**Hand-over after the customer visit: indoor show drone**

The customer makes stage lighting and sells to schools and small venues. They want a quadcopter that flies indoor light shows in groups, sold in sets of ten. Volume is 20,000 aircraft a year. They have their own circuit-board line and assembly benches, and their dealers do repairs with hand screwdrivers.

What they need:

- **Case:** each aircraft drops complete into a slot 230 × 230 mm and 95 mm deep. The case already exists.
- **Mass:** 200 g at most, ready to fly. Their risk assessment for flying near pupils rests on it.
- **Flight:** 12 minutes of hover with the light on, at about 40 W. Each rotor must reach 1 N of thrust.
- **Supply:** 7.4 V nominal, to suit their chargers.
- **Light:** red, green, blue and white, seen from below and from all sides.
- **Position and control:** it uses the ultra-wideband anchors and the 2.4 GHz Wi-Fi already in the halls.
- **Bumps:** flying flat into a wall at 1 m/s must not bring anything into the blades.
- **Landing:** if the motors cut out 150 mm above the floor, it lands on its feet and the light stays clear of the floor.
- **Battery change:** by hand, no tools, within 10 seconds, and impossible to insert upside down. Pupils will do it.
- **Stop:** one control on top. A touch stops the motors; holding it turns the power off.
- **Repair:** propellers and guards can be replaced with a hand screwdriver.
- **Rooms:** 10 to 35 °C, dry.

Cost aim: €95 for parts and assembly, tooling paid separately. They will buy parts or make them, whichever is cheaper, and leave processes and suppliers to us.

# The design

**1. What 200 g and 12 minutes ask for**

At the mass limit the weight is 0.2 × 9.81 = 1.96 N, or 0.49 N a rotor in hover. Four rotors at 1 N give 4 N, twice the weight, which leaves enough for control.

Twelve minutes at 40 W takes 8 Wh. Two 1,500 mAh lithium-polymer cells in series hold 7.4 × 1.5 = 11.1 Wh, so a flight uses 72% of the charge.

**2. Propellers set by the case slot and the hover power**

The rotors stand at x and y = ±58.5 mm and the propellers are 74.4 mm long. With the guards, the aircraft is 213 mm square, which leaves 8.5 mm a side in the slot for fingers. Ideal hover power for these four discs is about 13 W. A 65 mm propeller would raise it by 14% and shorten the flight.

**3. Blades under the arms**

Rotors above the arms are the usual choice. Here the blade tips would then pass less than 1 mm from the nose's flanks. The square would have to grow, and the slipstream would strike the arms. So the motors hang under the arms and the blades run at z = 32 mm, more than 4 mm below the belly. The bulb is 15 mm or more from any blade.

**4. Direct drive with stock motors**

A 1204 outrunner of 5,000 rpm/V gives 60 / (2π × 5,000) = 1.9 mN·m per ampere. I estimate 3.7 mN·m in hover and 7 mN·m at 1 N of thrust. With the no-load current that is about 2.2 A and 4 A, against the motor's 5 A. No gears are needed. Two ball bearings, 6 mm between centres, carry each shaft.

**5. Battery above, light below**

A battery slung under the belly would hide the light. It therefore slides in from the tail, above a deck at z = 50 mm. The main board hangs under the deck and the lamp under the belly. The roof comes to 78 mm and the nose's crown to 86 mm.

**6. One frame for arms, deck and battery bay**

Separate arms would add joints where bending is greatest. One PA6-GF30 moulding has arms that are channels 5 mm deep, open below, with the motor leads inside.

A hard landing puts about 14 N on each arm end (section 7). At the flank, 49 mm inward, the section modulus is about 14 mm³, so the stress is 14 × 49 / 14 = 49 MPa. The material breaks at roughly 100 MPa when it has taken up moisture. The corners of the arm roots will see more. At the rear their radius is only 1.3 mm, so the peak there must be worked out before the frame's tool is ordered.

**7. Guards that are also the legs**

A single guard round the whole aircraft needs a 213 mm tool and is scrapped after one crack. Four equal corner guards come from one small tool, and only the cracked one is replaced. Each has a hub on the arm, three spokes that curve down outside the rotor and back under it, and a half-round bumper level with the blades. A flat lattice joins their lower ends and stands on eight feet.

Both are impact-grade PP. They weigh about 22 g; in PA6, a quarter denser, they would add some 5 g, where a full count leaves only 1.5 g (see the check). The spokes are deepest, 3.4 mm, at the bumper.

- **Landing:** the bulb hangs 12.5 mm above the floor. I estimate a stiffness of 4.8 N/mm for the legs and arms, a seventh less than if the spokes reached 2 mm less far. A 150 mm drop then takes 11.5 mm of travel and 55 N, or 28 g.
- **Wall:** the bumper is 7.4 mm from the blade tips. Two guards together give an estimated 4.4 N/mm, which absorbs ½ × 4,400 × 0.0074² = 0.120 J. At 1 m/s the aircraft brings 0.1 J. Bumpers 2 mm closer in would give 5 N/mm but absorb only ½ × 5,000 × 0.0054² = 0.073 J, and reach the blades at about 0.85 m/s. Deeper spokes in place of the wider gap would use up part of the last 1.5 g and make landings harder.

**8. A battery that pupils can't get wrong**

- The case slides on two rails. Flared cheeks lead its nose onto six pointed blades.
- Two runners under the case hang beside the rails. Upside down, the pack would reach 22.8 mm above the deck, and the mouth ends at 21.9 mm.
- The latch is a tongue moulded in the lid, not a separate catch and spring. Its hook overlaps the shell by 0.9 mm. A post stops the thumb from overbending it.
- Two foam pads press the pack back on its hook.
- The cells have 2.2 mm between them. Swelling by 10% takes 1.6 mm.

**9. A bulb, not bare LEDs**

Bare LEDs under the belly would hardly be seen from the side. An opal PC bulb, 55 mm across, hangs below the body. The lamp board is 44 mm across because it is its own heat sink for about 2 W.

**10. Sensors away from what disturbs them**

- The main board carries the inertial sensor and hangs on four silicone cups. I estimate 100 Hz for the mount. The rotors turn at 300 Hz in hover, so about an eighth of their shaking gets through.
- The ultra-wideband board stands upright in the nose, with its antenna 3 mm above the top of the cells. Lower down, their metal foil would shade it toward the rear. This is why the nose has a crown.
- The compass shares the button board in the tail, over 40 mm from the battery's tabs.

**11. Leads**

Three 26 AWG leads run under each arm, pinched in three combs clear of the blades. Five looped silicone leads join the battery plug to the main board without stiffening its soft mount. The lamp, button and radio harnesses have slack for assembly.

**Making**

- **Frame:** injection moulded; everything on it draws up or down.
- **Upper shell, nose cap, belly cover:** moulded PC-ABS, walls 1 to 1.05 mm.
- **Battery lid and tray:** moulded flame-retardant PC-ABS, welded ultrasonically.
- **Lamp collar and dome:** moulded opal PC; the dome's barbs need two slides.
- **Corner guards:** moulded PP, one slide for the inside of the cage. **Lattice:** moulded PP, flat parting.
- **Propellers:** moulded PA6, two hands. Two dots mark the clockwise hubs and their arms.
- **Button and light pipe:** moulded ABS and PC. **Dampers:** moulded silicone. **Pads:** die-cut foam.
- **Five circuit boards:** made on the customer's line.
- **Bought:** motors, cells, radio modules, connectors, switch, 24 M2 screws and 24 thread-forming screws.

**Assembly**

1. Screw the motors under the arms and press their leads into the combs.
2. Hang the main board on its dampers. Fit the battery plug, solder its leads to the board through the deck's window, stick on the pads and connect the motors.
3. Stand the radio board in its slots and set on the nose cap.
4. Fit light pipe, button and button board in the shell; set it on and plug in.
5. Plug in the Wi-Fi antenna, add the belly, lamp collar and lamp board, and plug in the lamp. Six screws from below close the whole body. Snap on the dome.
6. Screw on the propellers, dots to dots.
7. Slide the guards over the rotors. Their screws pass through the arm into the motor. Screw on the lattice.
8. Solder the cells' tabs to the pack board, weld the case shut and slide the battery in.

To change a propeller, remove the lattice (eight screws), one guard (two) and the propeller (two).

**Check against the brief**

| Target | Verdict |
|---|---|
| Slot 230 × 230 × 95 mm | Met: 213 × 213 × 86 mm |
| 200 g | To be tested: the design value is 180 g, but a full count with wires and solder comes near 198.5 g. Weigh the first sample; if it is over, lighter cells must make up for it, as a flight uses 72% of these |
| 12 min at 40 W | To be tested: the energy suffices, the hover power is an estimate |
| 1 N a rotor | To be tested |
| 7.4 V | Met: 2 × 3.7 V. The customer must still tell us their chargers' plug, as the pack's six-way socket needs a lead to match |
| Four colours, seen from below and all sides | The bulb hangs 25.5 mm below the belly, in view from below and all sides. The LEDs aren't in the model yet and must be chosen; brightness to be tested |
| Anchors and Wi-Fi | To be tested in a hall, with a set of ten in the air |
| Wall at 1 m/s | To be tested on a sample before the guard tool is ordered: by the estimated stiffness, the bumpers give 6.7 of 7.4 mm |
| 150 mm drop | To be tested on the same sample as the wall: 11.5 of 12.5 mm used. If the bulb touches, the dome must become shallower |
| Battery by hand in 10 s | No tools needed; time to be tested |
| Not upside down | Met on the sizes, by 0.9 mm; a hard push by a pupil is to be tested |
| Stop and power-off | One button on top; function to be tested |
| Repair by screwdriver | Met, but a propeller takes up to twelve screws |
| 10 to 35 °C | To be tested: at 35 °C, with all colours on, I estimate 85 °C at the lamp socket, which is its limit. With no margin left, the lamp's current must come down or a socket rated higher be fitted |
| €95 | Not costed: parts and assembly must still be priced. Stock motors, the moulded latch and the snap-on dome serve it |
| 20,000 a year | Moulding suits it; the toolmaker must confirm 80,000 corner guards a year from one tool |

design.py (build123d, millimetres) builds the pieces and their assembly, and ends with product, the parts list, where each made piece names the folder of its shop programs. Its other words: bodies: what moves as one, the first standing still; joins: how the copies of a body hold; joints: a tree, each at 0 in the pose drawn; after: joints that move first; holds_by: the pair that keeps a setting, or hand, or load; stops: copies that meet at the end of a range; cables: drawn only; order: each copy with the way it comes from, and how far; show: about six seconds of the product at work; comes_out: pulls right out; limbs: a latch, tab or flap that bends as part of its piece; yearly: how many are made in a year; spec: the ratings, loads, sizes and flows of such a product; drives: what moves each axis; balances: it walks, flies, swims or balances. Part 1 of 2:

FILE: design.py
"""Indoor show quadcopter: four pusher rotors hung under a moulded frame, a slide-in battery and a lamp under the belly."""
import functools
from math import cos, hypot, radians, sin, sqrt, tan

from build123d import *


# ---- Rotor square and heights above the floor; the nose points to +y
ROTOR = 58.5
ARM = ROTOR * sqrt(2)
CORNERS = (135, 45, -45, -135)  # front left, front right, rear right, rear left
Z_FRAME = 44  # lower edge of the arms and of the frame's skirt
Z_GUARD = 32  # bumpers, level with the blades

# ---- Plan of the body
BODY_HALF, FLANK_R, FLANK_Y = 24, 660, 4.5
NOSE_Y, NOSE_R, NOSE_CORNER = 55.5, 100, 1.2
TAIL_Y, TAIL_CHAMFER = -38.1, 1.8
SEAM_Y, SEAM_GAP, SEAM_DRAFT = 21.4, 0.15, 0.7

# ---- Frame; z = 0 at its lower edge
ARM_H, ARM_DRAFT, ARM_EDGE = 5, 8, 1.1
ARM_ROOT, ARM_TIP = (20, 7), (ARM, 4.3)  # distance from the middle, half width
POD_R, POD_BLEND, FLANK_BLEND, FRONT_BLEND, REAR_BLEND = 9.2, 10, 10, 2.4, 1.3
ARM_POCKETS = (((37.2, -3), (57.8, -2.3), (54.7, 2.8), (43.5, 3.3)), ((58.2, 2.7), (62, -2.2), (70.2, -1.9), (72.1, 2.2)))
POCKET_DEPTH = 0.5
FRAME_WALL, DECK_H, DECK_T, SKIRT_DRAFT = 1.2, 6, 1, 2
CHANNEL_H, MOTOR_SEAT, POD_BORE, HEAD_SUNK = 3.5, 2.5, 8, 1
WIRE_Z, WIRE_D, WIRE_PORT = 1.4, 1.15, 5.4  # 26 AWG leads
COMBS, COMB_SLOT, COMB_PITCH = (46, 58, 69), 1, 1.8  # each lead is pinched in a slot of its own, clear of the blades
RAIL_X, RAIL_W, RAIL_H = 12, 1.2, 1.4  # the battery's floor slides on them, and its runners hang beside them
GUIDE_Y, GUIDE_FLARE, GUIDE_H, GUIDE_PLAY = (19, 24, 31), 1, 7.5, 0.2  # the cheeks that centre the battery's nose: mouth, throat and end
BAY_PAD, BAY_PAD_AT, BAY_PAD_GAP = (4, 8, 3), (15, 7.5), 2  # foam that presses the battery back on its hook: size, x and height, squeezed
BELLY_PIN, BELLY_PIN_D = (21.2, 14), 2
HAND_MARK, HAND_MARK_AT, HUB_MARK_X = 1.2, (40, 3.7), 3.8  # two dots on each clockwise propeller and under its arm
SHELL_SCREWS = ((20.6, -28), (21, 9))  # right side; mirrored on the left
NOSE_SCREWS = ((20, 47),)
BOARD_POSTS, POST_D = ((13.8, -30.5), (13.8, 38.5)), 3.8
BOSS_D, PILOT_D, CLEAR_D, LEAD_IN = 3.6, 1.4, 1.9, 0.3  # for 1.7 thread-forming screws
BUTTON_HOLE, BUTTON_PORT = (20.1, 0), (4.6, 8.6)  # way for the button harness and its plug

# ---- Upper shell and nose cap; z = 0 on the deck
WALL, SHELL_H, CAMBER, LEAN, SHOULDER = 1, 28.3, 2.5, 4, 3
ROOF_HALF = 20  # where the roof has dropped by its camber
TAIL_KNEE, TAIL_TOP_Y, TAIL_EDGE = 14.8, -34.5, 0.5
HOLD_X, HOLD_Y = 15.5, (4, 9, 18)  # ribs that hold the battery down by its edges: mouth, throat and end
CROWN_H, CROWN_Y, CROWN_R, CROWN_CAMBER, NOSE_DROOP = 36.3, 33, 27, 1.5, 3.5
CROWN_CENTRE, CROWN_TOP, CROWN_FOOT = 53, (15.5, 17.5), (20.5, 28)  # the crown in plan: half axes of its top and of its foot
NOSE_LEAN, NOSE_EDGE, LAP = 2, 1.2, 1.6  # lap
BUTTON_Y, BUTTON_W, BUTTON_L, BUTTON_R, BUTTON_PLAY, BUTTON_TRAVEL = -29.9, 10, 5.8, 1.8, 0.2, 0.25
PIPE_X, PIPE_D = 10, 2
PIPE_SEAT, PIPE_PLAY, PIPE_COLLAR = SHELL_H - 2.3, 0.2, 4.6
BUTTON_SEAT, BUTTON_FLOAT, BUTTON_FLANGE, SWITCH_H = SHELL_H - 1.5, 0.3, 0.8, 1.5  # the button lies on the switch, its flange clear of the seat
BUTTON_BOARD_Z, BUTTON_BOARD_T = SHELL_H - 5.1, 0.8
BUTTON_SCREWS, BUTTON_PROPS = ((-8, -24), (8, -24)), ((-8, -18.6), (8, -18.6))  # the props take the moment of a hard push

# ---- Belly cover and lamp
BELLY_ROWS = ((0, 0), (-2.4, 0.5), (-4.6, 1.7), (-6, 3.8))  # height, inset from the body's plan
BELLY_H, BELLY_WALL, WELL_FLOOR = 6, 1.05, 1.2
DOME_R, DOME_Y, DOME_DEPTH, DOME_RIM, DOME_WALL = 27.5, -3, 19, 1, 1.1
COLLAR_H, COLLAR_FLAT, COLLAR_BORE = 6.5, 21, 26.1
TAB_W, TAB_T, TAB_PLAY, SILL_H, SILL_PLAY, BARB = 4, 1.05, 0.1, 2, 0.2, 0.6  # four snap tabs on the dome
LAMP_SCREW_X, LAMP_BOSS_H, LAMP_STANDOFF = 14, 3.8, 2.5
LAMP_BOARD_R, LAMP_BOARD_FLAT, LAMP_BOARD_T = 22, 12, 0.8  # the board is the lamp's heat sink, as wide as the shell screws' driver lets it be
LAMP_PORT, LAMP_PORT_Y = (9.5, 5), 16.4  # from the lamp's middle

# ---- Corner guard; z = 0 at the bumper, x outward
BUMPER_R, BUMPER_IN, FLANGE_IN, BUMPER_H, FLANGE_T = 48, 46.4, 44.7, 3.2, 1.5  # 7.4 from the blade tips, for a bump at 1 m/s
SPOKE_W, SPOKE_R, GUARD_T, GUARD_DRAFT = 3, 48.2, 1.6, 0.6
SPOKE_ROOT_T, SPOKE_KNEE_T = 2.6, 3.4  # the spokes are deepest where a landing or a bump bends them most
HUB_R, SLOT_IN, SLOT_OUT, RING_R, GUARD_BLEND = 8.7, 10.8, 16.8, 22.2, 2.8
GUARD_UP = Z_FRAME + ARM_H + GUARD_T - Z_GUARD
GUARD_DOWN, FOOT_IN, FOOT_OUT = 22.5, 17, 20.8  # the spokes come back under the rotor
FOOT_AT = (3.2, 18.8)
GUARD_RECESS = 0.6

# ---- Lattice; z = 0 on the floor
BAR_W, BAR_Z, LATTICE_H = 3, 5.4, 7
BOW_Y, BOW_ARCS, BOW_RUN = 58.7, ((280, 2.5), (62, 29.5)), 13.7  # radius and angle of each arc, then a straight
TIE_X, INNER_FLAT, INNER_R, LATTICE_BLEND = 17, 33.9, 38.4, 2
PAD_D, PAD_RECESS, PAD_BORE = 5.4, 0.4, 5.5

# ---- Motor, size 1204; z = 0 on its mounting face, hanging down
BASE_PCD, PROP_PCD, SHAFT_D = 9, 5, 1.5  # 4 x M2 on 9, and the T-mount of small propellers: 2 x M2 on 5
MOTOR_H, BELL_D, BASE_T, TUBE_D = 12.5, 15.6, 2.5, 5
STATOR_D, STATOR_TOP, STATOR_H = 12, -4.2, 4
BEARING_D, BEARING_W, BEARINGS = 4, 2, (-3, -9)  # 681X
LEAD_X = 5.5
M2, M2_HEAD, M2_HEAD_H = 2, 3.5, 0.9  # JCIS 10-70 pan head

# ---- Propeller; z = 0 in the middle of its hub
PROP_R, PROP_W, PROP_TIP, PROP_HUB_D, PROP_HUB_H, BLADE_EDGE = 37.2, 10.4, 3, 10.6, 3.5, 0.5
# radius, width in plan, blade angle, thickness, camber; 45 pitch outward of 20
BLADE_ROWS = ((2, 6, 10, 2, 0), (5, 9.2, 14, 1.7, 0.1), (9, 10.6, 18, 1.5, 0.3), (14, 10.6, 21, 1.4, 0.4), (20, 10.6, 19.5, 1.3, 0.5),
              (26, 10.6, 15.5, 1.2, 0.5), (32, 10.6, 12.5, 1.1, 0.4), (38, 10.6, 10.5, 1.1, 0.3))

# ---- Battery; z = 0 at the seam of its case
PACK_HALF, PACK_FRONT, PACK_UP, PACK_DOWN, PACK_WALL, PACK_EDGE = 18.5, 33, 13.7, 6.5, 1, 1.7
GRIP_FRONT, GRIP_REAR, GRIP_HALF, GRIP_STEP = -38.2, -50.3, (20.4, 19), 1.2
GRIP_BEVEL, GRIP_RAMP = 1.3, 1.8
RUNNER_H, RUNNER_Y = 1.2, (-36.5, 31)  # upside down they stand 0.9 too high for the bay's mouth
WELD_RIDGE = (0.5, 0.35)  # width and height of the energy director
LATCH_W, LATCH_SLOT, LATCH_ROOT, LATCH_RIBS = 11.6, 1.5, -48.4, (-40.4, -42.7, -45, -47)
HOOK_BACK, HOOK_TIP, HOOK_H = -34.1, -32, 1.2
OVERTRAVEL = 0.3  # the battery goes in so much further, against its pads, for the hook to rise
LATCH_T, LATCH_PIVOT, LATCH_ANGLE = 0.9, LATCH_ROOT + 0.7, 7  # the hook dips 1.65 and needs 0.9
BULKHEAD_Y, CELL_REAR, BAY_PLAY = -31, -29.7, 0.3
CELL, CELL_SEAL, CELL_STOP_H = (34, 53, 8), 2.5, 3.2
CELL_TAB, CELL_TAB_X, TAB_SLOT, TAB_PROUD = (5, 0.2), 12, (5.6, 0.6), 1.2
CELL_PAD, CELL_GAP, CELL_PAD_WINDOW = 3, 2.2, (16, 36)  # the foam, free and squeezed; the cells swell by 1.6 at most
CELL_BARRIER = (17, 17, 1.5)
PACK_BOARD, PACK_BOARD_Y = (33.6, 17.7), 27.4
PLUG_Y, MATING_GAP = 33.6, 0.7  # the plug's face; the socket stops short of it
BLADES, BLADE_PITCH, BLADE_Z, BLADE_BODY = 6, 2.2, -2.6, 15  # battery connector
BLADE, BLADE_SLOT, BLADE_MOUTH = (0.5, 4, 2.8), 1.1, 1.8
PLUG_DEPTH, EAR_X, EAR_Z, EAR_T = 4, 10.4, 4.5, 1.2
LEAD_D, LEAD_LOOP, LEAD_WINDOW = 1.5, 4.6, (14.8, 3.4)  # the plug's 22 AWG leads, the radius of their loop, and their way through the main board

# ---- Boards
BOARD_T, BAROMETER_FOAM, PAD_CORNER = 1, (9, 8, 8), 1.5
MAIN_HALF, MAIN_REAR, MAIN_FRONT, MAIN_Z = 18.3, -35, 44, 2.4
DAMPER_D, DAMPER_WAIST, DAMPER_ROOM, DAMPER_BORE = 7.2, 6, 4.8, 3
DAMPER_LIP, DAMPER_DROP, DAMPER_HUB, DAMPER_TRAVEL = 0.7, 3.2, 1.2, 0.4
UWB_Y, UWB_HALF, UWB_H, UWB_TAB, UWB_TOP = 40, 14, 20.8, 8.5, 32.3
# sockets: ways, pitch, width, depth, height
PICO_LOCK_3, SH_6, SH_8, SUR_6 = (3, 1.5, 8.3, 6.1, 2), (6, 1, 8, 4.25, 2.9), (8, 1, 10, 4.25, 2.9), (6, 0.8, 7, 2.7, 1.75)
PLUG_PROUD = 1.6
# middle of each socket's mouth on its board
MOTOR_MOUTH, LAMP_MOUTH, UWB_MOUTH, BUTTON_MOUTH = (15, 21), (0, 6.5), (0, 43.2), (14.5, 0)
LAMP_BOARD_MOUTH, BUTTON_BOARD_MOUTH, UWB_BOARD_SOCKET = (0, 10), (0, -18.5), (0, 2.8)
WIFI_AT, BAROMETER_AT, ANTENNA_AT, UWB_MODULE_AT = (0, -7.6), (0, -29.5), (0, 47), (0, 20.6)
WIFI_JACK, JACK_D, JACK_H, ANTENNA_PLUG_H = (-4.5, 6.1), 1.4, 0.85, 0.7  # MHF III (W.FL), mated 1.55 high

DOME_SPHERE = (DOME_R**2 + (DOME_DEPTH - DOME_RIM) ** 2) / (2 * (DOME_DEPTH - DOME_RIM))
Z_DECK = Z_FRAME + DECK_H
Z_MOTOR = Z_FRAME + MOTOR_SEAT
Z_PROP = Z_MOTOR - MOTOR_H - PROP_HUB_H / 2
Z_BELLY = Z_FRAME - BELLY_H
Z_PACK = Z_DECK + RAIL_H + PACK_DOWN
Z_MAIN = Z_FRAME + MAIN_Z
BAY_H = RAIL_H + PACK_DOWN + PACK_UP + BAY_PLAY
LEAD_Y = PLUG_Y + PLUG_DEPTH / 2
EARS = ((EAR_X, LEAD_Y),)
TAB_Y = (CELL[2] + CELL_GAP) / 2
SHELL_INSET = DECK_H * tan(radians(SKIRT_DRAFT))
UP, DOWN = (Align.CENTER, Align.CENTER, Align.MIN), (Align.CENTER, Align.CENTER, Align.MAX)


def both(points):
    """Points of the right side, with their mirror images."""
    return [(side * x, y) for x, y in points for side in (-1, 1)]


def polar(r, angle):
    return r * cos(radians(angle)), r * sin(radians(angle))


def half_width(y):
    return BODY_HALF - FLANK_R + sqrt(FLANK_R**2 - (y - FLANK_Y) ** 2)


def body_plan(inset=0.0, z=0.0):
    """Outline of the body from above: bowed flanks, a bowed nose, chamfered tail corners."""
    rear, front = TAIL_Y + inset, NOSE_Y - inset
    knee = rear + TAIL_CHAMFER
    corner_x = half_width(CROWN_CENTRE) - inset
    corner_y = front - NOSE_R + sqrt(NOSE_R**2 - corner_x**2)
    with BuildSketch(Plane.XY.offset(z)) as plan:
        with BuildLine():
            for s in (-1, 1):
                Polyline((0, rear), (s * (half_width(knee) - inset - TAIL_CHAMFER), rear), (s * (half_width(knee) - inset), knee))
                ThreePointArc((s * (half_width(knee) - inset), knee), (s * (BODY_HALF - inset), FLANK_Y), (s * corner_x, corner_y))
            ThreePointArc((-corner_x, corner_y), (0, front), (corner_x, corner_y))
        make_face()
        fillet(plan.vertices().group_by(Axis.Y)[-1], NOSE_CORNER)
    return plan.sketch


def ring(outer, inner, z=0.0):
    with BuildSketch(Plane.XY.offset(z)) as face:
        Circle(outer)
        Circle(inner, mode=Mode.SUBTRACT)
    return face.sketch


def pads(points, width, length, z=0.0, corner=0.0):
    """Equal rectangles, each about one of the points."""
    with BuildSketch(Plane.XY.offset(z)) as faces:
        with Locations(*points):
            RectangleRounded(width, length, corner) if corner else Rectangle(width, length)
    return faces.sketch


def discs(points, d, z=0.0):
    with BuildSketch(Plane.XY.offset(z)) as faces:
        with Locations(*points):
            Circle(d / 2)
    return faces.sketch


def wall_bosses(points, d, z=0.0):
    """Round bosses that run out sideways into the nearest flank."""
    with BuildSketch(Plane.XY.offset(z)) as faces:
        for x, y in both(points):
            with Locations((x + (4 if x > 0 else -4), y)):
                SlotCenterToCenter(8, d)
    return faces.sketch


def drafted(plan, height, angle):
    """A curved outline drawn up (or down) from z = 0, its sides leaning in by the angle."""
    solids = [Solid.extrude(face, (0, 0, height)) for face in plan.faces()]
    neutral = Plane.XY if height > 0 else -Plane.XY
    return [s.draft(s.faces().filter_by(lambda f: abs(f.normal_at().Z) < 0.5), neutral, angle) for s in solids]


# ---------------------------------------------------------------- frame

def arm_strips(inset=0.0):
    (root, wide), (tip, narrow) = ARM_ROOT, ARM_TIP
    with BuildSketch() as strips:
        with PolarLocations(0, 4, 45):
            Polygon((root, inset - wide), (tip, inset - narrow), (tip, narrow - inset), (root, wide - inset), align=None)
    return strips.sketch


def arm_plan():
    """The four arms with their motor pods, blended into the flanks."""
    with BuildSketch() as plan:
        add(body_plan(0.3))
        Rectangle(2 * ROTOR, 90, mode=Mode.INTERSECT)
        fillet(plan.vertices().filter_by(lambda v: abs(v.X) > 10), 2.5)
        add(arm_strips())
        with PolarLocations(ARM, 4, 45):
            Circle(POD_R)
        roots = lambda low, high: plan.vertices().filter_by(lambda v: 22 < abs(v.X) < 24 and low < v.Y < high)
        fillet(plan.vertices().filter_by(lambda v: ARM - POD_R < hypot(v.X, v.Y) < ARM), POD_BLEND)
        fillet(roots(-20, 20), FLANK_BLEND)
        fillet(roots(25, 35), FRONT_BLEND)
        fillet(roots(-35, -25), REAR_BLEND)
    return plan.sketch


def runners(x, ends, width, z):
    """Two strips along y with round ends, one on each side."""
    with BuildSketch(Plane.XY.offset(z)) as faces:
        with Locations(*both([(x, sum(ends) / 2)])):
            SlotOverall(ends[1] - ends[0], width, rotation=90)
    return faces.sketch


def make_frame():
    under, post_end = DECK_H - DECK_T, MAIN_Z - DAMPER_DROP
    lean = (RAIL_H + PACK_DOWN) * tan(radians(1))  # what meets the battery has the draft of its tray
    with BuildPart() as frame:
        add(drafted(arm_plan(), ARM_H, ARM_DRAFT))
        fillet(frame.faces().sort_by(Axis.Z)[-1].edges(), ARM_EDGE)
        add(drafted(body_plan(), DECK_H, SKIRT_DRAFT))
        # two bevelled pockets on each arm
        for angle in CORNERS:
            side = 1 if angle in (45, -135) else -1
            for corners in ARM_POCKETS:
                with BuildSketch(Plane.XY.offset(ARM_H).rotated((0, 0, angle))) as pocket:
                    Polygon(*[(u, side * v) for u, v in corners[::side]], align=None)
                    fillet(pocket.vertices(), 0.8)
                extrude(amount=-POCKET_DEPTH, taper=40, mode=Mode.SUBTRACT)
        # curbs that the guards' hubs stop against
        with BuildSketch(Plane.XY.offset(ARM_H)):
            with PolarLocations(ARM, 4, 45):
                add(ring(HUB_R + 0.9, HUB_R + 0.1))
            with PolarLocations(ARM - HUB_R, 4, 45):
                Rectangle(4, 6, mode=Mode.INTERSECT)
        extrude(amount=0.6)
        # room for the main board, wire channels and motor seats
        add(drafted(body_plan(FRAME_WALL), under, 1), mode=Mode.SUBTRACT)
        with BuildSketch(mode=Mode.PRIVATE) as channels:
            add(arm_strips(FRAME_WALL))
            add(body_plan(0.1), mode=Mode.SUBTRACT)
            with PolarLocations(ARM, 4, 45):
                Circle(POD_BORE + 1, mode=Mode.SUBTRACT)
            for u in COMBS:
                with PolarLocations(u, 4, 45):
                    Rectangle(0.8, 14, mode=Mode.SUBTRACT)
        add(drafted(channels.sketch, CHANNEL_H, ARM_DRAFT), mode=Mode.SUBTRACT)
        extrude(discs([polar(ARM, a) for a in CORNERS], 2 * POD_BORE), MOTOR_SEAT, taper=ARM_DRAFT, mode=Mode.SUBTRACT)
        with BuildSketch():
            with PolarLocations(COMBS[1], 4, 45):
                with GridLocations(0, COMB_PITCH, 1, 3):
                    Rectangle(COMBS[2] - COMBS[0] + 4, COMB_SLOT)
            for u, length in ((32, 12), (ARM - POD_BORE, 5)):
                with PolarLocations(u, 4, 45):
                    Rectangle(length, WIRE_PORT)
        extrude(amount=WIRE_Z + 0.8, mode=Mode.SUBTRACT)
        # motor screws: two sunk under the guard, two through it; the middle hole clears the shaft's clip
        for angle in CORNERS:
            with Locations(Location((*polar(ARM, angle), ARM_H), (0, 0, angle))):
                Hole(2.2)
                with PolarLocations(BASE_PCD / 2, 2, -45):
                    Hole(1.1)
                with PolarLocations(BASE_PCD / 2, 2, 45):
                    CounterBoreHole(1.1, M2_HEAD / 2 + 0.15, HEAD_SUNK)
        # two dots under each arm that takes a clockwise propeller
        with BuildSketch(Plane.XY.offset(CHANNEL_H)):
            with PolarLocations(HAND_MARK_AT[0], 2, CORNERS[0]):
                with GridLocations(0, 2 * HAND_MARK_AT[1], 1, 2):
                    Circle(HAND_MARK / 2)
        extrude(amount=-0.6, taper=10)
        # bosses for the shell screws, and two pins that enter the belly
        bosses = extrude(wall_bosses(SHELL_SCREWS + NOSE_SCREWS, BOSS_D + 0.2, under) + wall_bosses([BELLY_PIN], BELLY_PIN_D + 0.4, under), -under, taper=1, mode=Mode.PRIVATE)
        add(bosses & extrude(body_plan(FRAME_WALL / 2), DECK_H, mode=Mode.PRIVATE))
        extrude(discs(both([BELLY_PIN]), BELLY_PIN_D), post_end - DAMPER_HUB, taper=2)
        # posts that carry the board's dampers by their hubs, each with a bump stop at its root
        extrude(discs(both(BOARD_POSTS), DAMPER_D - 0.8, under), MAIN_Z + BOARD_T + DAMPER_LIP + DAMPER_TRAVEL - under)
        extrude(discs(both(BOARD_POSTS), POST_D, post_end), under - post_end, taper=-0.6)
        extrude(discs(both(BOARD_POSTS), DAMPER_BORE, post_end), -DAMPER_HUB, taper=0.6)
        chamfer(frame.edges(Select.LAST).filter_by(GeomType.CIRCLE).group_by(Axis.Z)[0], LEAD_IN)
        # end of the bay: bosses for the plug's ears, with the noses that stop the battery, and braced walls for its pads
        stop, wall = PACK_FRONT + OVERTRAVEL - lean, PACK_FRONT + BAY_PAD_GAP + FRAME_WALL / 2
        extrude(discs(both(EARS), BOSS_D + 0.3, DECK_H), EAR_Z, taper=1)
        extrude(pads(both([(EAR_X, (stop + LEAD_Y) / 2)]), FRAME_WALL, LEAD_Y - stop, DECK_H), EAR_Z, taper=1)
        extrude(pads(both([((EAR_X + BAY_PAD_AT[0]) / 2, wall)]), BAY_PAD_AT[0] - EAR_X, FRAME_WALL - 0.2, DECK_H), EAR_Z - 0.5, taper=0.6)
        extrude(pads(both([(BAY_PAD_AT[0], wall)]), BAY_PAD[0] + 0.4, FRAME_WALL + 0.1, DECK_H), BAY_PAD_AT[1] + BAY_PAD[1] / 2, taper=0.6)
        extrude(pads(both([(UWB_HALF, (wall + UWB_Y) / 2 - 0.3)]), 1, UWB_Y - wall - 0.6, DECK_H), 6.5, taper=0.6)
        # battery rails, and the flared cheeks that lead its nose onto the blades
        extrude(runners(RAIL_X, (TAIL_Y + 0.6, GUIDE_Y[2]), RAIL_W, DECK_H), RAIL_H, taper=3)
        cheek, (mouth, throat, end) = PACK_HALF + GUIDE_PLAY - lean, GUIDE_Y
        with BuildSketch(Plane.XY.offset(DECK_H)):
            Polygon((cheek, end), (cheek, throat), (cheek + GUIDE_FLARE, mouth), (cheek + GUIDE_FLARE + FRAME_WALL, mouth), (cheek + FRAME_WALL, throat), (cheek + FRAME_WALL, end), align=None)
            mirror(about=Plane.YZ)
        extrude(amount=GUIDE_H, dir=(0, 0, 1), taper=1)
        # the lip for shell and nose cap, and the slotted posts of the UWB board
        with BuildSketch(Plane.XY.offset(DECK_H)):
            add(body_plan(SHELL_INSET + WALL + 0.25))
            add(body_plan(SHELL_INSET + WALL + 1.15), mode=Mode.SUBTRACT)
            add(pads([(0, TAIL_Y)], 2 * BODY_HALF, 20), mode=Mode.SUBTRACT)
            add(pads([(0, SEAM_Y + 0.5)], 2 * BODY_HALF, 6.5), mode=Mode.SUBTRACT)
            add(wall_bosses(SHELL_SCREWS + NOSE_SCREWS, BOSS_D + 1), mode=Mode.SUBTRACT)
            add(pads([BUTTON_HOLE], 8, 14), mode=Mode.SUBTRACT)
        extrude(amount=1.4)
        extrude(pads(both([(UWB_HALF, UWB_Y + BOARD_T / 2)]), 2.6, 3.4, DECK_H), 7, taper=1)
        extrude(pads([(0, UWB_Y + BOARD_T / 2)], 2 * UWB_HALF + 0.6, BOARD_T + 0.4, DECK_H + 7), -7, taper=0.6, mode=Mode.SUBTRACT)
        extrude(pads([(0, UWB_Y + BOARD_T / 2)], 2 * (UWB_HALF + LEAD_IN) + 0.6, BOARD_T + 0.4 + 2 * LEAD_IN, DECK_H + 7), -0.6, taper=35, mode=Mode.SUBTRACT)
        # windows: air for the cells, the battery plug with the solder joints of its leads, the UWB and button harnesses
        rear, front = LEAD_Y - 2 * LEAD_LOOP - 2.4, PLUG_Y + PLUG_DEPTH + 0.1
        port = [(BUTTON_HOLE[0] + 1.2 - BUTTON_PORT[0] / 2, BUTTON_HOLE[1])]
        with BuildSketch(Plane.XY.offset(under)):
            add(pads([(0, -20), (0, 7.5)], 20, 24, corner=3))
            add(pads([(0, (rear + front) / 2)], BLADE_BODY + 0.2, front - rear, corner=0.5))
            add(pads([(0, 47.5)], 18, 9.4, corner=2))
            add(pads(port, *BUTTON_PORT, corner=0.8))
        extrude(amount=DECK_T, mode=Mode.SUBTRACT)
        extrude(pads(port, *BUTTON_PORT, DECK_H - 0.4, 0.8), 0.4, taper=-45, mode=Mode.SUBTRACT)
        extrude(discs(both(SHELL_SCREWS + NOSE_SCREWS), CLEAR_D), DECK_H, mode=Mode.SUBTRACT)
        extrude(discs(both(BOARD_POSTS), PILOT_D, under), post_end - DAMPER_HUB - under, mode=Mode.SUBTRACT)
        extrude(discs(both(EARS), PILOT_D, under), DECK_T + EAR_Z, mode=Mode.SUBTRACT)
        extrude(discs(both(EARS), PILOT_D + 2 * LEAD_IN, DECK_H + EAR_Z), -2 * LEAD_IN, taper=45, mode=Mode.SUBTRACT)
    return frame.part


# ---------------------------------------------------------------- upper shell and nose cap

def roof(x, y, wall):
    """Height of the roof, or of its inside: a cambered deck that droops toward the nose, and the crown over the UWB antenna."""
    across, ahead = (x / ROOF_HALF) ** 2, max(y - SEAM_Y, 0) / (NOSE_Y - SEAM_Y)
    deck = SHELL_H - wall - CAMBER * across - NOSE_DROOP * ahead**2
    run = min(y + x**2 / (2 * NOSE_R) - CROWN_Y, CROWN_R - wall - 2)
    crown = CROWN_H - CROWN_R + sqrt(max((CROWN_R - wall) ** 2 - run**2, 0)) - CROWN_CAMBER * across
    back = max(CROWN_CENTRE - y, 1)
    reach = hypot(x, back)
    top, foot = (reach / hypot(x / a, back / b) for a, b in (CROWN_TOP, CROWN_FOOT))
    t = min(max((foot - 0.6 * wall - reach) / (foot - top), 0), 1)
    return deck + (crown - deck) * t * t * (3 - 2 * t)


def hull_section(y, wall, low):
    """Section across the body at y: leaning flanks, round shoulders, the roof."""
    side = lambda z: half_width(y) - SHELL_INSET - wall - z * tan(radians(LEAN))
    r = SHOULDER - wall
    top = roof(side(SHELL_H - CAMBER), y, wall)
    edge = side(top) - r
    start, knee, end = Vector(side(top - r), y, top - r), Vector(side(top), y, top), Vector(edge, y, roof(edge, y, wall))
    right = [Vector(x, y, roof(x, y, wall)) for x in (edge * k / 13 for k in range(13))]
    right += [end * (1 - t) ** 2 + knee * 2 * t * (1 - t) + start * t**2 for t in (0, 0.25, 0.5, 0.75, 1)]
    points = [Vector(-p.X, y, p.Z) for p in right[:0:-1]] + right
    foot = [Vector(s * side(low), y, low) for s in (-1, 1)]
    ways = [(points[0] - foot[0]).normalized() * r / 2, (foot[1] - points[-1]).normalized() * r / 2]
    arch = Edge.make_spline(points, ways, parameters=list(range(len(points))), scale=False)
    return Wire([Edge.make_line(foot[0], points[0]), arch, Edge.make_line(points[-1], foot[1]), Edge.make_line(foot[1], foot[0])])


@functools.cache
def hull(rear, front, count, wall=0.0, low=0.0):
    """The body between two stations, or the room inside a wall."""
    return Solid.make_loft([hull_section(rear + (front - rear) * k / (count - 1), wall, low) for k in range(count)])


def tail_limit(wall=0.0):
    """What lies ahead of the shell's sloping tail and its corner chamfers."""
    rear = TAIL_Y + SHELL_INSET + wall
    x = half_width(TAIL_Y + TAIL_CHAMFER) - SHELL_INSET - TAIL_CHAMFER - wall / 2
    slope = (TAIL_TOP_Y + wall - rear - 0.2) / (SHELL_H - TAIL_KNEE)
    with BuildPart() as limit:
        for z, ahead in ((-2, 0), (TAIL_KNEE, 0.2), (SHELL_H + 2, 0.2 + slope * (SHELL_H + 2 - TAIL_KNEE))):
            corner, y = x - z * tan(radians(LEAN)) / 2, rear + ahead
            with BuildSketch(Plane.XY.offset(z)):
                Polygon((-corner, y), (corner, y), (corner + 8, y + 8), (corner + 8, NOSE_Y), (-corner - 8, NOSE_Y), (-corner - 8, y + 8), align=None)
        loft(ruled=True)
    return limit.part


def nose_limit(wall=0.0):
    """What lies behind the nose's bowed front."""
    r, h = NOSE_R - SHELL_INSET - wall, CROWN_H + 4
    return Solid.make_cone(r + 2 * tan(radians(NOSE_LEAN)), r - (h - 2) * tan(radians(NOSE_LEAN)), h, Plane((0, NOSE_Y - NOSE_R, -2)))


def ahead_of(y, lean=SEAM_DRAFT):
    """What lies ahead of a cross seam, which is at y on the roof and leans by its draft."""
    return Solid.make_box(200, 200, 200).moved(Pos(0, y, SHELL_H) * Rot(-lean, 0, 0) * Pos(-100, 0, -100))


def shell_body(wall=0.0, low=0.0):
    return hull(TAIL_Y - 1, SEAM_Y + 1 + wall, 6, wall, low) & tail_limit(wall)


def nose_body(wall=0.0, low=0.0):
    return hull(SEAM_Y - 0.5 - wall / 2, NOSE_Y + 0.2 - wall, 25, wall, low) & nose_limit(wall)


def bay_mouth():
    """The opening in the tail that the battery slides through."""
    half = PACK_HALF + BAY_PLAY
    with BuildSketch(Plane.XZ.offset(-HOOK_BACK - 1)) as mouth:
        Polygon((-half - 0.15, -1), (half + 0.15, -1), (half - 0.1, BAY_H), (0.1 - half, BAY_H), align=None)
        fillet(mouth.vertices().group_by(Axis.Y)[-1], PACK_EDGE)
    return mouth.sketch


def make_upper_shell():
    board_top = BUTTON_BOARD_Z + BUTTON_BOARD_T
    hold, (mouth, throat, end) = BAY_H - BAY_PLAY + GUIDE_PLAY, HOLD_Y
    with BuildPart() as inside:
        extrude(pads(both([(HOLD_X, (mouth + end) / 2)]), 0.95, end - mouth, hold), SHELL_H - hold, taper=-0.6)  # ribs that hold the battery down
        with BuildSketch(Plane.YZ):
            Polygon((mouth - 1, hold), (throat, hold), (mouth - 1, hold + 1.8), align=None)
        extrude(amount=BODY_HALF, both=True, mode=Mode.SUBTRACT)
        extrude(wall_bosses(SHELL_SCREWS, BOSS_D - 0.2), SHELL_H, taper=-0.6)
        extrude(pads([(0, HOOK_BACK - 0.6)], LATCH_W + 3, 1.2, BAY_H), 3)  # catch for the latch
        extrude(discs(BUTTON_SCREWS, 2.8, board_top), SHELL_H - board_top, taper=-1)
        extrude(discs(BUTTON_PROPS, 1.4, board_top), SHELL_H - board_top, taper=-1)
        extrude(pads([(BUTTON_HOLE[0] + 1.1, BUTTON_HOLE[1] + y) for y in (-3, 3)], 4, 0.7), SHELL_H, taper=-0.6)  # channel for the button harness
        extrude(pads([(0, BUTTON_Y)], BUTTON_W + 2.6, BUTTON_L + 2.2, BUTTON_SEAT, BUTTON_R + 1), 2)
        extrude(discs([(PIPE_X, BUTTON_Y)], PIPE_D + 2, PIPE_SEAT), 2)
    with BuildPart() as shell:
        add(shell_body())
        fillet(shell.edges().filter_by(lambda e: e.center().Y < TAIL_TOP_Y + 1 and e.center().Z > SHELL_H - 1), TAIL_EDGE)
        add(ahead_of(SEAM_Y), mode=Mode.SUBTRACT)
        add(shell_body(WALL, -1), mode=Mode.SUBTRACT)
        extrude(bay_mouth(), 6, mode=Mode.SUBTRACT)
        add(inside.part & shell_body(WALL / 2, -1))
        extrude(discs(both(SHELL_SCREWS), PILOT_D + 0.05), 7, taper=0.6, mode=Mode.SUBTRACT)
        extrude(discs(both(SHELL_SCREWS), PILOT_D + 2 * LEAD_IN), 2 * LEAD_IN, taper=45, mode=Mode.SUBTRACT)
        extrude(discs(BUTTON_SCREWS, 0.95, board_top), 3.2, mode=Mode.SUBTRACT)
        # button in its dish, and the light pipe's hole
        hole = (BUTTON_W + 2 * BUTTON_PLAY, BUTTON_L + 2 * BUTTON_PLAY)
        extrude(pads([(0, BUTTON_Y)], *hole, BUTTON_SEAT, BUTTON_R + BUTTON_PLAY), 3, mode=Mode.SUBTRACT)
        extrude(pads([(0, BUTTON_Y)], *hole, SHELL_H - 0.7, BUTTON_R + BUTTON_PLAY), 1, taper=-45, mode=Mode.SUBTRACT)
        with Locations((PIPE_X, BUTTON_Y, SHELL_H - 0.4)):
            CounterSinkHole(PIPE_D / 2, PIPE_D / 2 + 0.45, 2.5, 90)
    return shell.part


def make_nose_cap():
    with BuildPart() as inside:
        extrude(wall_bosses(NOSE_SCREWS, BOSS_D - 0.2), CROWN_H, taper=-0.6)
        extrude(pads(both([(UWB_HALF - 2.5, UWB_Y + BOARD_T / 2)]), 0.7, 3.6, UWB_H - 1.5), CROWN_H, taper=-0.6)  # forks on the UWB board's shoulders
        extrude(pads([(0, UWB_Y + BOARD_T / 2)], 2 * UWB_HALF, BOARD_T + 0.3, UWB_H + 0.35), -2.5, mode=Mode.SUBTRACT)
        extrude(pads([(0, UWB_Y + BOARD_T / 2)], 2 * UWB_HALF, BOARD_T + 0.3 + 2 * LEAD_IN, UWB_H - 1.5), 0.6, taper=35, mode=Mode.SUBTRACT)
    with BuildPart() as lap:  # tucks under the shell's front edge
        add(hull(SEAM_Y - 3, SEAM_Y + 1, 2, WALL + 0.1) & ahead_of(SEAM_Y - LAP, -SEAM_DRAFT))
        add(hull(SEAM_Y - 1, SEAM_Y + 2.8, 2, WALL / 2) & ahead_of(SEAM_Y + SEAM_GAP))
        rows = ((SEAM_Y - 4, 2 * WALL), (SEAM_Y + 0.9, 2 * WALL), (SEAM_Y + 3, WALL - 0.4))
        add(Solid.make_loft([hull_section(y, wall, -1) for y, wall in rows], ruled=True), mode=Mode.SUBTRACT)
    with BuildPart() as cap:
        add(nose_body() & ahead_of(SEAM_Y + SEAM_GAP))
        front = cap.faces().filter_by(GeomType.CONE)[0]
        fillet(front.edges().filter_by(lambda e: e.center().Z > 1), NOSE_EDGE)
        add(nose_body(WALL, -1), mode=Mode.SUBTRACT)
        add(inside.part & nose_body(WALL / 2, -1))
        add(lap.part)
        extrude(discs(both(NOSE_SCREWS), PILOT_D + 0.05), 7, taper=0.6, mode=Mode.SUBTRACT)
        extrude(discs(both(NOSE_SCREWS), PILOT_D + 2 * LEAD_IN), 2 * LEAD_IN, taper=45, mode=Mode.SUBTRACT)
    return cap.part


def make_power_button():
    """z = 0 on the flange that keeps it under the roof."""
    level = BUTTON_SEAT - BUTTON_FLOAT
    with BuildPart() as button:
        extrude(pads([(0, 0)], BUTTON_W, BUTTON_L, 0, BUTTON_R), SHELL_H - level + 0.1, taper=2)
        fillet(button.faces().sort_by(Axis.Z)[-1].edges(), 0.3)
        extrude(pads([(0, 0)], BUTTON_W + 2 * BUTTON_FLANGE, BUTTON_L + 2 * BUTTON_FLANGE, 0, BUTTON_R + BUTTON_FLANGE), -0.9)
        extrude(pads([(0, 0)], BUTTON_W - 2.2, BUTTON_L - 2, -0.9, 0.8), 1.4, taper=2, mode=Mode.SUBTRACT)
        extrude(discs([(0, 0)], 1.6, 0.5), BUTTON_BOARD_Z + BUTTON_BOARD_T + SWITCH_H - level - 0.5, taper=2)  # presses the switch
    return button.part


def make_light_pipe():
    """z = 0 on its collar, which stands over the LED and is shut in between the shell and the button board."""
    skirt = PIPE_SEAT - PIPE_PLAY - BUTTON_BOARD_Z - BUTTON_BOARD_T
    with BuildPart() as pipe:
        Cylinder(PIPE_D / 2 - 0.1, 1.8, align=UP)
        chamfer(pipe.edges().sort_by(Axis.Z)[-1], 0.2)
        Cylinder(PIPE_COLLAR / 2, skirt, align=DOWN)
        extrude(discs([(0, 0)], PIPE_COLLAR - 2.1, -skirt), 0.95, mode=Mode.SUBTRACT)
    return pipe.part


# ---------------------------------------------------------------- belly and lamp

def belly_body(wall=0.0):
    """The belly, or the room inside a wall."""
    rows = [(z + wall * (z / BELLY_H) ** 2, inset + wall * (1 - (z / BELLY_H) ** 4 / 3)) for z, inset in BELLY_ROWS]
    return Solid.make_loft([body_plan(inset, z).wire() for z, inset in rows])


def make_belly_cover():
    """z = 0 at its rim."""
    floor = BELLY_WALL - BELLY_H
    screws, lamp = SHELL_SCREWS + NOSE_SCREWS, both([(LAMP_SCREW_X, DOME_Y)])
    with BuildPart() as cover:
        add(belly_body())
        add(belly_body(BELLY_WALL), mode=Mode.SUBTRACT)
        # screw wells, open to the flanks
        add(extrude(wall_bosses(screws, BOSS_D + 2.2), -BELLY_H, taper=-2, mode=Mode.PRIVATE) & belly_body(BELLY_WALL / 2))
        extrude(wall_bosses(screws, BOSS_D, -WELL_FLOOR), -BELLY_H, taper=-2, mode=Mode.SUBTRACT)
        extrude(discs(both(screws), CLEAR_D), -2, mode=Mode.SUBTRACT)
        # ribs that rise inside the frame's skirt and locate the cover
        ribs = [((s * (half_width(y) - FRAME_WALL - 0.85), y), 1.4, 1.2) for s in (-1, 1) for y in (-8, 38)]
        ribs += [((s * 6, TAIL_Y + FRAME_WALL + 0.85), 1.2, 1.4) for s in (-1, 1)] + [((0, NOSE_Y - FRAME_WALL - 0.9), 1.2, 1.4)]
        for at, width, length in ribs:
            add(extrude(pads([at], width, length), -BELLY_H, taper=-0.6, mode=Mode.PRIVATE) & belly_body(BELLY_WALL / 2))
            extrude(pads([at], width, length), 1.3, taper=4)
        # lamp bosses, the lamp harness's port and the vents
        extrude(discs(lamp, BOSS_D + 0.2, floor), LAMP_BOSS_H, taper=1)
        extrude(discs(lamp, PILOT_D + 2 * LEAD_IN, -BELLY_H), 2 * LEAD_IN, taper=45, mode=Mode.SUBTRACT)
        with BuildSketch(Plane.XY.offset(-BELLY_H)):
            add(discs(lamp, PILOT_D))
            add(pads([(0, DOME_Y + LAMP_PORT_Y)], LAMP_PORT[0] + 2.2, LAMP_PORT[1] + 2.2, corner=2))
            with Locations((0, 34.5)):
                with GridLocations(3.6, 0, 7, 1):
                    SlotOverall(14, 1.6, rotation=90)
            with Locations(*both([(8.2, BAROMETER_AT[1])])):
                with GridLocations(3.6, 0, 2, 1):
                    SlotOverall(6, 1.6, rotation=90)
        extrude(amount=BELLY_WALL + LAMP_BOSS_H, mode=Mode.SUBTRACT)
    return cover.part


def tab_places(width, z=0.0):
    """Four strips on the diagonals, across the wall of the bulb."""
    with BuildSketch(Plane.XY.offset(z)) as strips:
        with PolarLocations(DOME_R, 4, 45):
            Rectangle(2 * (DOME_R - COLLAR_BORE + TAB_T + BARB), width)
    return strips.sketch


def make_lamp_collar():
    """The bulb's shoulder; z = 0 against the belly. The dome's barbs catch on the sills of four notches, which also vent the lamp."""
    rim = -COLLAR_H
    with BuildPart() as collar:
        with BuildSketch(Plane.XZ):
            with BuildLine():
                Line((0, 0), (COLLAR_FLAT, 0))
                Bezier((COLLAR_FLAT, 0), (DOME_R - 0.6, 0), (DOME_R, rim))
                Polyline((DOME_R, rim), (COLLAR_BORE + 0.3, rim), (COLLAR_BORE, rim + 0.6), (COLLAR_BORE, rim + SILL_H))
                Bezier((COLLAR_BORE, rim + SILL_H), (COLLAR_BORE - 0.9, -DOME_WALL), (COLLAR_FLAT, -DOME_WALL))
                Polyline((COLLAR_FLAT, -DOME_WALL), (0, -DOME_WALL), (0, 0))
            make_face()
        revolve(axis=Axis.Z)
        extrude(tab_places(TAB_W + 0.3, rim + SILL_H), COLLAR_H, taper=-1, mode=Mode.SUBTRACT)
        screws = both([(LAMP_SCREW_X, 0)])
        extrude(discs(screws, BOSS_D + 0.6), -LAMP_STANDOFF, taper=2)
        extrude(discs(screws, CLEAR_D), -LAMP_STANDOFF, mode=Mode.SUBTRACT)
        extrude(pads([(0, -3)], 19, 24, -DOME_WALL, 5), DOME_WALL, mode=Mode.SUBTRACT)
        # a driver reaches the middle shell screws through these
        extrude(discs([(x, y - DOME_Y) for x, y in both(SHELL_SCREWS[1:])], BOSS_D), -COLLAR_H, mode=Mode.SUBTRACT)
        # the port's rim enters the belly and clocks the collar
        extrude(pads([(0, LAMP_PORT_Y)], LAMP_PORT[0] + 2, LAMP_PORT[1] + 2, corner=1.9), BELLY_WALL, taper=3)
        extrude(pads([(0, LAMP_PORT_Y)], *LAMP_PORT, -DOME_WALL, 0.9), DOME_WALL + BELLY_WALL, mode=Mode.SUBTRACT)
    return collar.part


def dome_section(wall=0.0):
    """Half section of the dome, or of the room inside a wall: a spherical cap under a short straight rim."""
    r, sphere = DOME_R - wall, DOME_SPHERE - wall
    knee = (r, DOME_SPHERE - DOME_DEPTH - sqrt(sphere**2 - r**2))
    with BuildSketch(Plane.XZ) as section:
        with BuildLine():
            Polyline((0, wall - DOME_DEPTH), (0, 0), (r, 0), knee)
            TangentArc((0, wall - DOME_DEPTH), knee, tangent=(1, 0))
        make_face()
    return section.sketch


def make_light_dome():
    """z = 0 at its rim."""
    face, catch = COLLAR_BORE - TAB_PLAY, SILL_H + SILL_PLAY
    with BuildPart() as tabs:
        with BuildSketch(Plane.XZ):
            Polygon((face - TAB_T - 0.1, -4.8), (face + 0.1, -2.5), (DOME_R - 0.7, -1), (DOME_R - 0.5, 0), (face, 0), (face, catch), (face + BARB, catch),
                    (face + BARB, catch + 0.3), (face - 0.2, catch + 1.5), (face - TAB_T, catch + 1.5), align=None)
        revolve(axis=Axis.Z)
        extrude(tab_places(TAB_W + 0.1, -8), 12, taper=0.6, mode=Mode.INTERSECT)
    with BuildPart() as dome:
        revolve(dome_section(), Axis.Z)
        revolve(dome_section(DOME_WALL), Axis.Z, mode=Mode.SUBTRACT)
        add(tabs.part)
    return dome.part


# ---------------------------------------------------------------- guards

def barrel_section(inside=False):
    """Half section of the barrel that the spokes lie on. Its inside is slightly conical outside the hub's seat, for the mould's slide."""
    plate, root, knee, cone = (GUARD_T, SPOKE_ROOT_T, SPOKE_KNEE_T, 0.25) if inside else (0, 0, 0, 0)
    seat, up, down, r = GUARD_UP - plate, GUARD_UP - root, GUARD_DOWN - plate, SPOKE_R - knee
    with BuildSketch(Plane.XZ) as section:
        with BuildLine():
            Polyline((r - down, cone - down), (POD_R, -down), (0, -down), (0, seat), (SLOT_IN + 0.2, seat), (SLOT_IN + 1.2, up), (r - up, up - cone))
            TangentArc((r, 0), (r - up, up - cone), tangent=(0, 1))
            TangentArc((r, 0), (r - down, cone - down), tangent=(0, -1))
        make_face()
    return section.sketch


def spoke_plan(radius, hub=0.0):
    """A half disc with three spokes, at the bumper's level, where the draft makes it widest."""
    grow = 0.15
    with BuildSketch() as plan:
        Circle(radius + grow)
        split(bisect_by=Plane.YZ.offset(1))
        with Locations((SPOKE_W / 2 + 0.2, 0)):
            Rectangle(SPOKE_W + 2 * grow, 2 * SPOKE_R + 4)
        Rectangle(SPOKE_R + 2, SPOKE_W + 2 * grow, align=(Align.MIN, Align.CENTER))
        fillet(plan.vertices().filter_by(lambda v: v.X > 1 and hypot(v.X, v.Y) < radius + 1), GUARD_BLEND - grow)
        if hub:
            Circle(hub + grow)
            fillet(plan.vertices().filter_by(lambda v: hypot(v.X, v.Y) < hub + 1 and abs(v.Y) > 1), 2 - grow)
    return plan.sketch


def make_corner_guard():
    with BuildPart() as barrel:
        revolve(barrel_section(), Axis.Z)
        revolve(barrel_section(inside=True), Axis.Z, mode=Mode.SUBTRACT)
    with BuildPart() as guard:
        add(drafted(spoke_plan(RING_R, HUB_R), GUARD_UP + 1, GUARD_DRAFT))
        add(drafted(spoke_plan(FOOT_OUT), -GUARD_DOWN - 1, GUARD_DRAFT))
        add(barrel.part, mode=Mode.INTERSECT)
        # two slots in the top, and the open middle of the foot
        with BuildSketch(Plane.XY.offset(GUARD_UP)) as slots:
            add(ring(SLOT_OUT, SLOT_IN))
            split(bisect_by=Plane.YZ.offset(SPOKE_W + 0.1))
            Rectangle(2 * RING_R, SPOKE_W, mode=Mode.SUBTRACT)
            fillet(slots.vertices(), GUARD_BLEND)
        extrude(amount=-2 * GUARD_T, mode=Mode.SUBTRACT)
        extrude(discs([(0, 0)], 2 * FOOT_IN, -GUARD_DOWN), 2 * GUARD_T, mode=Mode.SUBTRACT)
        # bumper: a rim with an inward flange
        with BuildSketch(Plane.XZ.rotated((0, 0, -88.5))):
            h = BUMPER_H / 2
            Polygon((BUMPER_R, -h), (BUMPER_R, h), (BUMPER_IN, h), (BUMPER_IN - 0.1, FLANGE_T + 0.4 - h), (FLANGE_IN, FLANGE_T + 0.2 - h), (FLANGE_IN, 0.2 - h), align=None)
        revolve(axis=Axis.Z, revolution_arc=177)
        with Locations((0, 0, GUARD_UP)):
            with PolarLocations(BASE_PCD / 2, 2, -45):
                CounterBoreHole(1.1, M2_HEAD / 2 + 0.2, GUARD_RECESS, GUARD_T)
        # bosses that the lattice is screwed to
        feet = [(FOOT_AT[0], s * FOOT_AT[1]) for s in (-1, 1)]
        extrude(discs(feet, BOSS_D + 0.2, -GUARD_DOWN), LATTICE_H - PAD_RECESS - Z_GUARD + GUARD_DOWN, taper=1)
        chamfer(guard.edges().group_by(Axis.Z)[0], LEAD_IN)
        extrude(discs(feet, PILOT_D, 2 * GUARD_T - GUARD_DOWN), -7, mode=Mode.SUBTRACT)
    return guard.part


def foot_points():
    """Where the guards' feet stand on the lattice."""
    return [(x + dx, y + dy) for a in CORNERS for s in (-1, 1) for (x, y), (dx, dy) in [(polar(ARM + FOOT_AT[0], a), polar(FOOT_AT[1], a + 90 * s))]]


def lattice_bow():
    """The bowed bar across the front, from one guard to the next."""
    with BuildSketch() as bow:
        with BuildLine():
            ends = []
            for side in (-BAR_W / 2, BAR_W / 2):
                at, way = Vector(0, BOW_Y + side), Vector(1, 0)
                for r, angle in BOW_ARCS:
                    arc = JernArc(at, way, r - side, angle)
                    at, way = arc @ 1, arc % 1
                ends.append(Line(at, at + way * BOW_RUN) @ 1)
            Line(*ends)
            mirror(about=Plane.YZ)
        make_face()
    return bow.sketch


def inner_ring(edge):
    """One edge of the ring round the lamp: a circle with four flats."""
    with BuildSketch() as outline:
        Circle(INNER_R + edge)
        Rectangle(2 * (INNER_FLAT + edge), 2 * (INNER_FLAT + edge), mode=Mode.INTERSECT)
    return outline.sketch

def make_lattice():
    with BuildPart() as lattice:
        with BuildSketch(Plane.XY.offset(BAR_Z)) as plan:
            add(inner_ring(BAR_W / 2))
            add(inner_ring(-BAR_W / 2), mode=Mode.SUBTRACT)
            bow, ties = lattice_bow(), pads(both([(TIE_X, (INNER_FLAT + BOW_Y) / 2)]), BAR_W, BOW_Y - INNER_FLAT)
            with PolarLocations(0, 4):
                add(bow)
                add(ties)
            on_tie = lambda v: abs(abs(min(abs(v.X), abs(v.Y)) - TIE_X) - BAR_W / 2) < 0.01 and max(abs(v.X), abs(v.Y)) > INNER_FLAT
            fillet(plan.vertices().filter_by(on_tie), LATTICE_BLEND)
        extrude(amount=LATTICE_H - BAR_Z)
        # the feet: each hides a screw head and takes a guard's boss
        extrude(discs(foot_points(), PAD_D, LATTICE_H), -LATTICE_H, taper=1)
        extrude(discs(foot_points(), BOSS_D + 0.3, LATTICE_H), -PAD_RECESS, mode=Mode.SUBTRACT)
        extrude(discs(foot_points(), BOSS_D, PAD_BORE), -PAD_BORE, taper=-0.6, mode=Mode.SUBTRACT)
        extrude(discs(foot_points(), CLEAR_D), LATTICE_H, mode=Mode.SUBTRACT)
    return lattice.part


# ---------------------------------------------------------------- propellers

def blade_line(radius, width, angle, thick, camber):
    """Leading edge, crest and trailing edge of an anticlockwise blade that points to +y."""
    rise = width / 2 * tan(radians(angle))
    return Vector(-width / 2, radius, rise), Vector(-0.1 * width, radius, 0.2 * rise + camber), Vector(width / 2, radius, -rise)


def blade_section(radius, width, angle, thick, camber):
    lead, crest, trail = blade_line(radius, width, angle, thick, camber)
    land, skin, z = BLADE_EDGE / 2, thick / 2 / cos(radians(angle)), Vector(0, 0, 1)
    return Wire([Edge.make_spline([lead + z * land, crest + z * skin, trail + z * land], parameters=[0, 0.4, 1]), Edge.make_line(trail + z * land, trail - z * land),
                 Edge.make_spline([trail - z * land, crest - z * skin, lead - z * land], parameters=[0, 0.6, 1]), Edge.make_line(lead - z * land, lead + z * land)])


def make_propeller_ccw():
    blade = Solid.make_loft([blade_section(*row) for row in BLADE_ROWS])
    with BuildPart() as prop:
        with PolarLocations(0, 2):
            add(blade)
        extrude(pads([(0, 0)], PROP_W, 2 * PROP_R, corner=PROP_TIP), 5, both=True, mode=Mode.INTERSECT)
        Cylinder(PROP_HUB_D / 2, PROP_HUB_H)
        Hole(SHAFT_D / 2 + 0.025)  # T-mount: 1.5 shaft, two M2 on 5
        with PolarLocations(PROP_PCD / 2, 2, 90):
            Hole(1.05)
    return prop.part


def make_propeller_cw():
    with BuildPart() as prop:
        add(make_propeller_ccw())
        mirror(about=Plane.YZ, mode=Mode.REPLACE)
        extrude(discs(both([(HUB_MARK_X, 0)]), HAND_MARK, -PROP_HUB_H / 2), 0.5, taper=10, mode=Mode.SUBTRACT)  # the dots of its arm
    return prop.part


# ---------------------------------------------------------------- battery

def case_block(height, wall=0.0, rear=GRIP_FRONT - 2):
    """The part of a case half that enters the bay, or a room inside it; a negative height goes down from the seam."""
    front, way = PACK_FRONT - wall, 1 if height > 0 else -1
    with BuildPart() as block:
        extrude(pads([(0, (front + rear) / 2)], 2 * (PACK_HALF - wall), front - rear), height - way * wall, taper=1)
        fillet(block.edges().filter_by(lambda e: abs(e.center().Z) > 1 and e.center().Y > rear + 1), PACK_EDGE - wall)
    return block.part


def grip_block(height, wall=0.0):
    """The tapered, bevelled end that stands out of the bay."""
    (wide, narrow), way = GRIP_HALF, 1 if height > 0 else -1
    with BuildPart() as block:
        with BuildSketch():
            Polygon((-narrow, GRIP_REAR), (narrow, GRIP_REAR), (wide, GRIP_FRONT), (-wide, GRIP_FRONT), align=None)
            if wall:
                offset(amount=-wall, kind=Kind.INTERSECTION)
        extrude(amount=height - way * wall, taper=1)
        chamfer(block.edges().filter_by(lambda e: abs(e.center().Z) > 1 and e.center().Y < GRIP_FRONT - wall - 1), GRIP_BEVEL - 0.6 * wall)
    return block.part


def case_half(height, grip):
    """Cell room, bulkhead, the well under the latch, the wall that stops its cell short of the pack board, and the ribs that hold that board."""
    way = 1 if height > 0 else -1
    inner = height - way * PACK_WALL
    with BuildPart() as half:
        add(case_block(height))
        add(grip_block(grip))
        add(case_block(height, PACK_WALL, GRIP_FRONT - 3), mode=Mode.SUBTRACT)
        add(grip_block(grip, PACK_WALL), mode=Mode.SUBTRACT)
        with BuildPart(mode=Mode.PRIVATE) as ribs:
            extrude(pads([(0, BULKHEAD_Y + 0.6)], 2 * PACK_HALF, PACK_WALL), height, taper=-0.6)
            extrude(pads([(0, CELL_REAR + CELL[1] + 0.2 + PACK_WALL / 2)], 2 * PACK_HALF, PACK_WALL, inner - way * CELL_STOP_H), way * (CELL_STOP_H + PACK_WALL), taper=-0.6)
            for y in (PACK_BOARD_Y - 0.75, PACK_BOARD_Y + BOARD_T + 0.75):
                extrude(pads(both([(PACK_HALF - 1.4, y)]), 2.4, PACK_WALL), height, taper=-0.6)
        add(ribs.part & case_block(height, PACK_WALL / 2))
    return half.part


def make_battery_lid():
    top = PACK_UP + GRIP_STEP
    with BuildPart() as lid:
        add(case_half(PACK_UP, top))
        # the shoulder that slopes from the grip down under the shell's tail
        with BuildSketch(Plane.YZ):
            Polygon((GRIP_FRONT - 0.5, PACK_UP), (GRIP_FRONT + GRIP_RAMP, PACK_UP), (GRIP_FRONT - 0.2, top), (GRIP_FRONT - 0.5, top), align=None)
        extrude(amount=PACK_HALF - PACK_EDGE - 0.3, both=True)
        # a U-slot frees the latch from the roof
        with BuildSketch(Plane.XY.offset(PACK_UP - PACK_WALL - 0.1)):
            with Locations(*both([((LATCH_W + LATCH_SLOT) / 2, (LATCH_ROOT + BULKHEAD_Y) / 2)])):
                SlotOverall(BULKHEAD_Y - LATCH_ROOT - 0.1, LATCH_SLOT, rotation=90)
            add(pads([(0, HOOK_TIP + 0.47)], LATCH_W + LATCH_SLOT, 0.94))
        extrude(amount=GRIP_STEP + 2, mode=Mode.SUBTRACT)
        # the arm is thinned from below
        with BuildSketch(Plane.XY.offset(top - LATCH_T)):
            with Locations((0, GRIP_FRONT - PACK_WALL - 0.1)):
                Rectangle(LATCH_W + LATCH_SLOT, GRIP_FRONT - GRIP_REAR - 2 * PACK_WALL - 0.9, align=(Align.CENTER, Align.MAX))
        extrude(amount=LATCH_T - PACK_WALL, mode=Mode.SUBTRACT)
        # thumb ribs, and the hook with its lead-in
        for k, y in enumerate(LATCH_RIBS):
            extrude(pads([(0, y)], LATCH_W - 0.2, 1.6, top), 0.8 - 0.1 * k, taper=25)
        with BuildSketch(Plane.YZ):
            Polygon((HOOK_BACK, PACK_UP), (HOOK_TIP, PACK_UP), (HOOK_BACK + 0.4, PACK_UP + HOOK_H), (HOOK_BACK, PACK_UP + HOOK_H), align=None)
        extrude(amount=LATCH_W / 2, both=True)
    return lid.part


def socket_window():
    """The notch in the front wall that the socket looks through."""
    with BuildPart() as window:
        extrude(pads([(0, PACK_FRONT)], BLADE_BODY + 0.5, 3), BLADE_Z - 2.4, taper=1)
    return window.part


def weld_ridge():
    """The energy director on the tray's rim, as moulded. The horn bears on the tray's floor, and the ridge melts into the lid's rim."""
    (width, height), (wide, narrow), half = WELD_RIDGE, GRIP_HALF, PACK_WALL / 2
    front, rear = PACK_FRONT - half, GRIP_REAR + half
    runs = [((3, rear), (narrow - GRIP_BEVEL, rear)), ((narrow - half + 0.2, GRIP_REAR + 1.7), (wide - half - 0.1, GRIP_FRONT - 0.9)),
            ((PACK_HALF - half, GRIP_FRONT), (PACK_HALF - half, PACK_FRONT - PACK_EDGE)), ((PACK_HALF - PACK_EDGE, front), (BLADE_BODY / 2 + 1, front))]
    with BuildPart() as ridge:
        for start, end in runs:
            way = Vector(end) - Vector(start)
            with BuildSketch(Plane(start, x_dir=way.cross(Vector(0, 0, -1)), z_dir=way)):
                Trapezoid(width, height, 60, align=(Align.CENTER, Align.MIN))
            extrude(amount=way.length)
        mirror(about=Plane.YZ)
    return ridge.part


def make_battery_tray():
    with BuildPart() as tray:
        add(case_half(-PACK_DOWN, -PACK_DOWN))
        # tongues that stand inside the lid and locate it for the ultrasonic weld
        inner = 1.5 * PACK_WALL + 0.1
        tongues = [((s * (PACK_HALF - inner), y), PACK_WALL, 1.8, (s, 0)) for s in (-1, 1) for y in (BULKHEAD_Y - 3, PACK_BOARD_Y - 2.7)]
        tongues += [((s * 11, y), 4, PACK_WALL, (0, way)) for s in (-1, 1) for y, way in ((PACK_FRONT - inner, 1), (GRIP_REAR + inner, -1))]
        room = case_block(-PACK_DOWN, PACK_WALL / 2) + grip_block(-PACK_DOWN, PACK_WALL / 2)
        for (x, y), width, length, (dx, dy) in tongues:
            extrude(pads([(x, y)], width, length), 1.4, taper=1)
            add(extrude(pads([(x + dx / 4, y + dy / 4)], width + abs(dx) / 2, length + abs(dy) / 2), -PACK_DOWN, taper=-0.6, mode=Mode.PRIVATE) & room)
        add(socket_window(), mode=Mode.SUBTRACT)
        extrude(runners(RAIL_X + RAIL_W + BAY_PLAY, RUNNER_Y, RAIL_W, -PACK_DOWN), -RUNNER_H, taper=3)
        # the post that the latch is pressed against, its top sloped as the latch then lies
        with BuildPart(mode=Mode.PRIVATE) as post:
            with BuildSketch(Plane.XY.offset(PACK_WALL / 2 - PACK_DOWN)):
                with Locations((0, GRIP_FRONT)):
                    Rectangle(LATCH_W - 2, PACK_WALL + 0.3)
                with Locations((0, GRIP_FRONT + 1.5)):
                    Rectangle(PACK_WALL + 0.3, 6)
            extrude(amount=PACK_DOWN + PACK_UP, taper=0.6)
            pivot = Pos(0, LATCH_PIVOT, PACK_UP + GRIP_STEP - LATCH_T / 2) * Rot(-LATCH_ANGLE, 0, 0)
            split(bisect_by=Plane(pivot).offset(LATCH_T / 2 - GRIP_STEP - PACK_WALL), keep=Keep.BOTTOM)
        add(post.part)
        add(weld_ridge())
    return tray.part
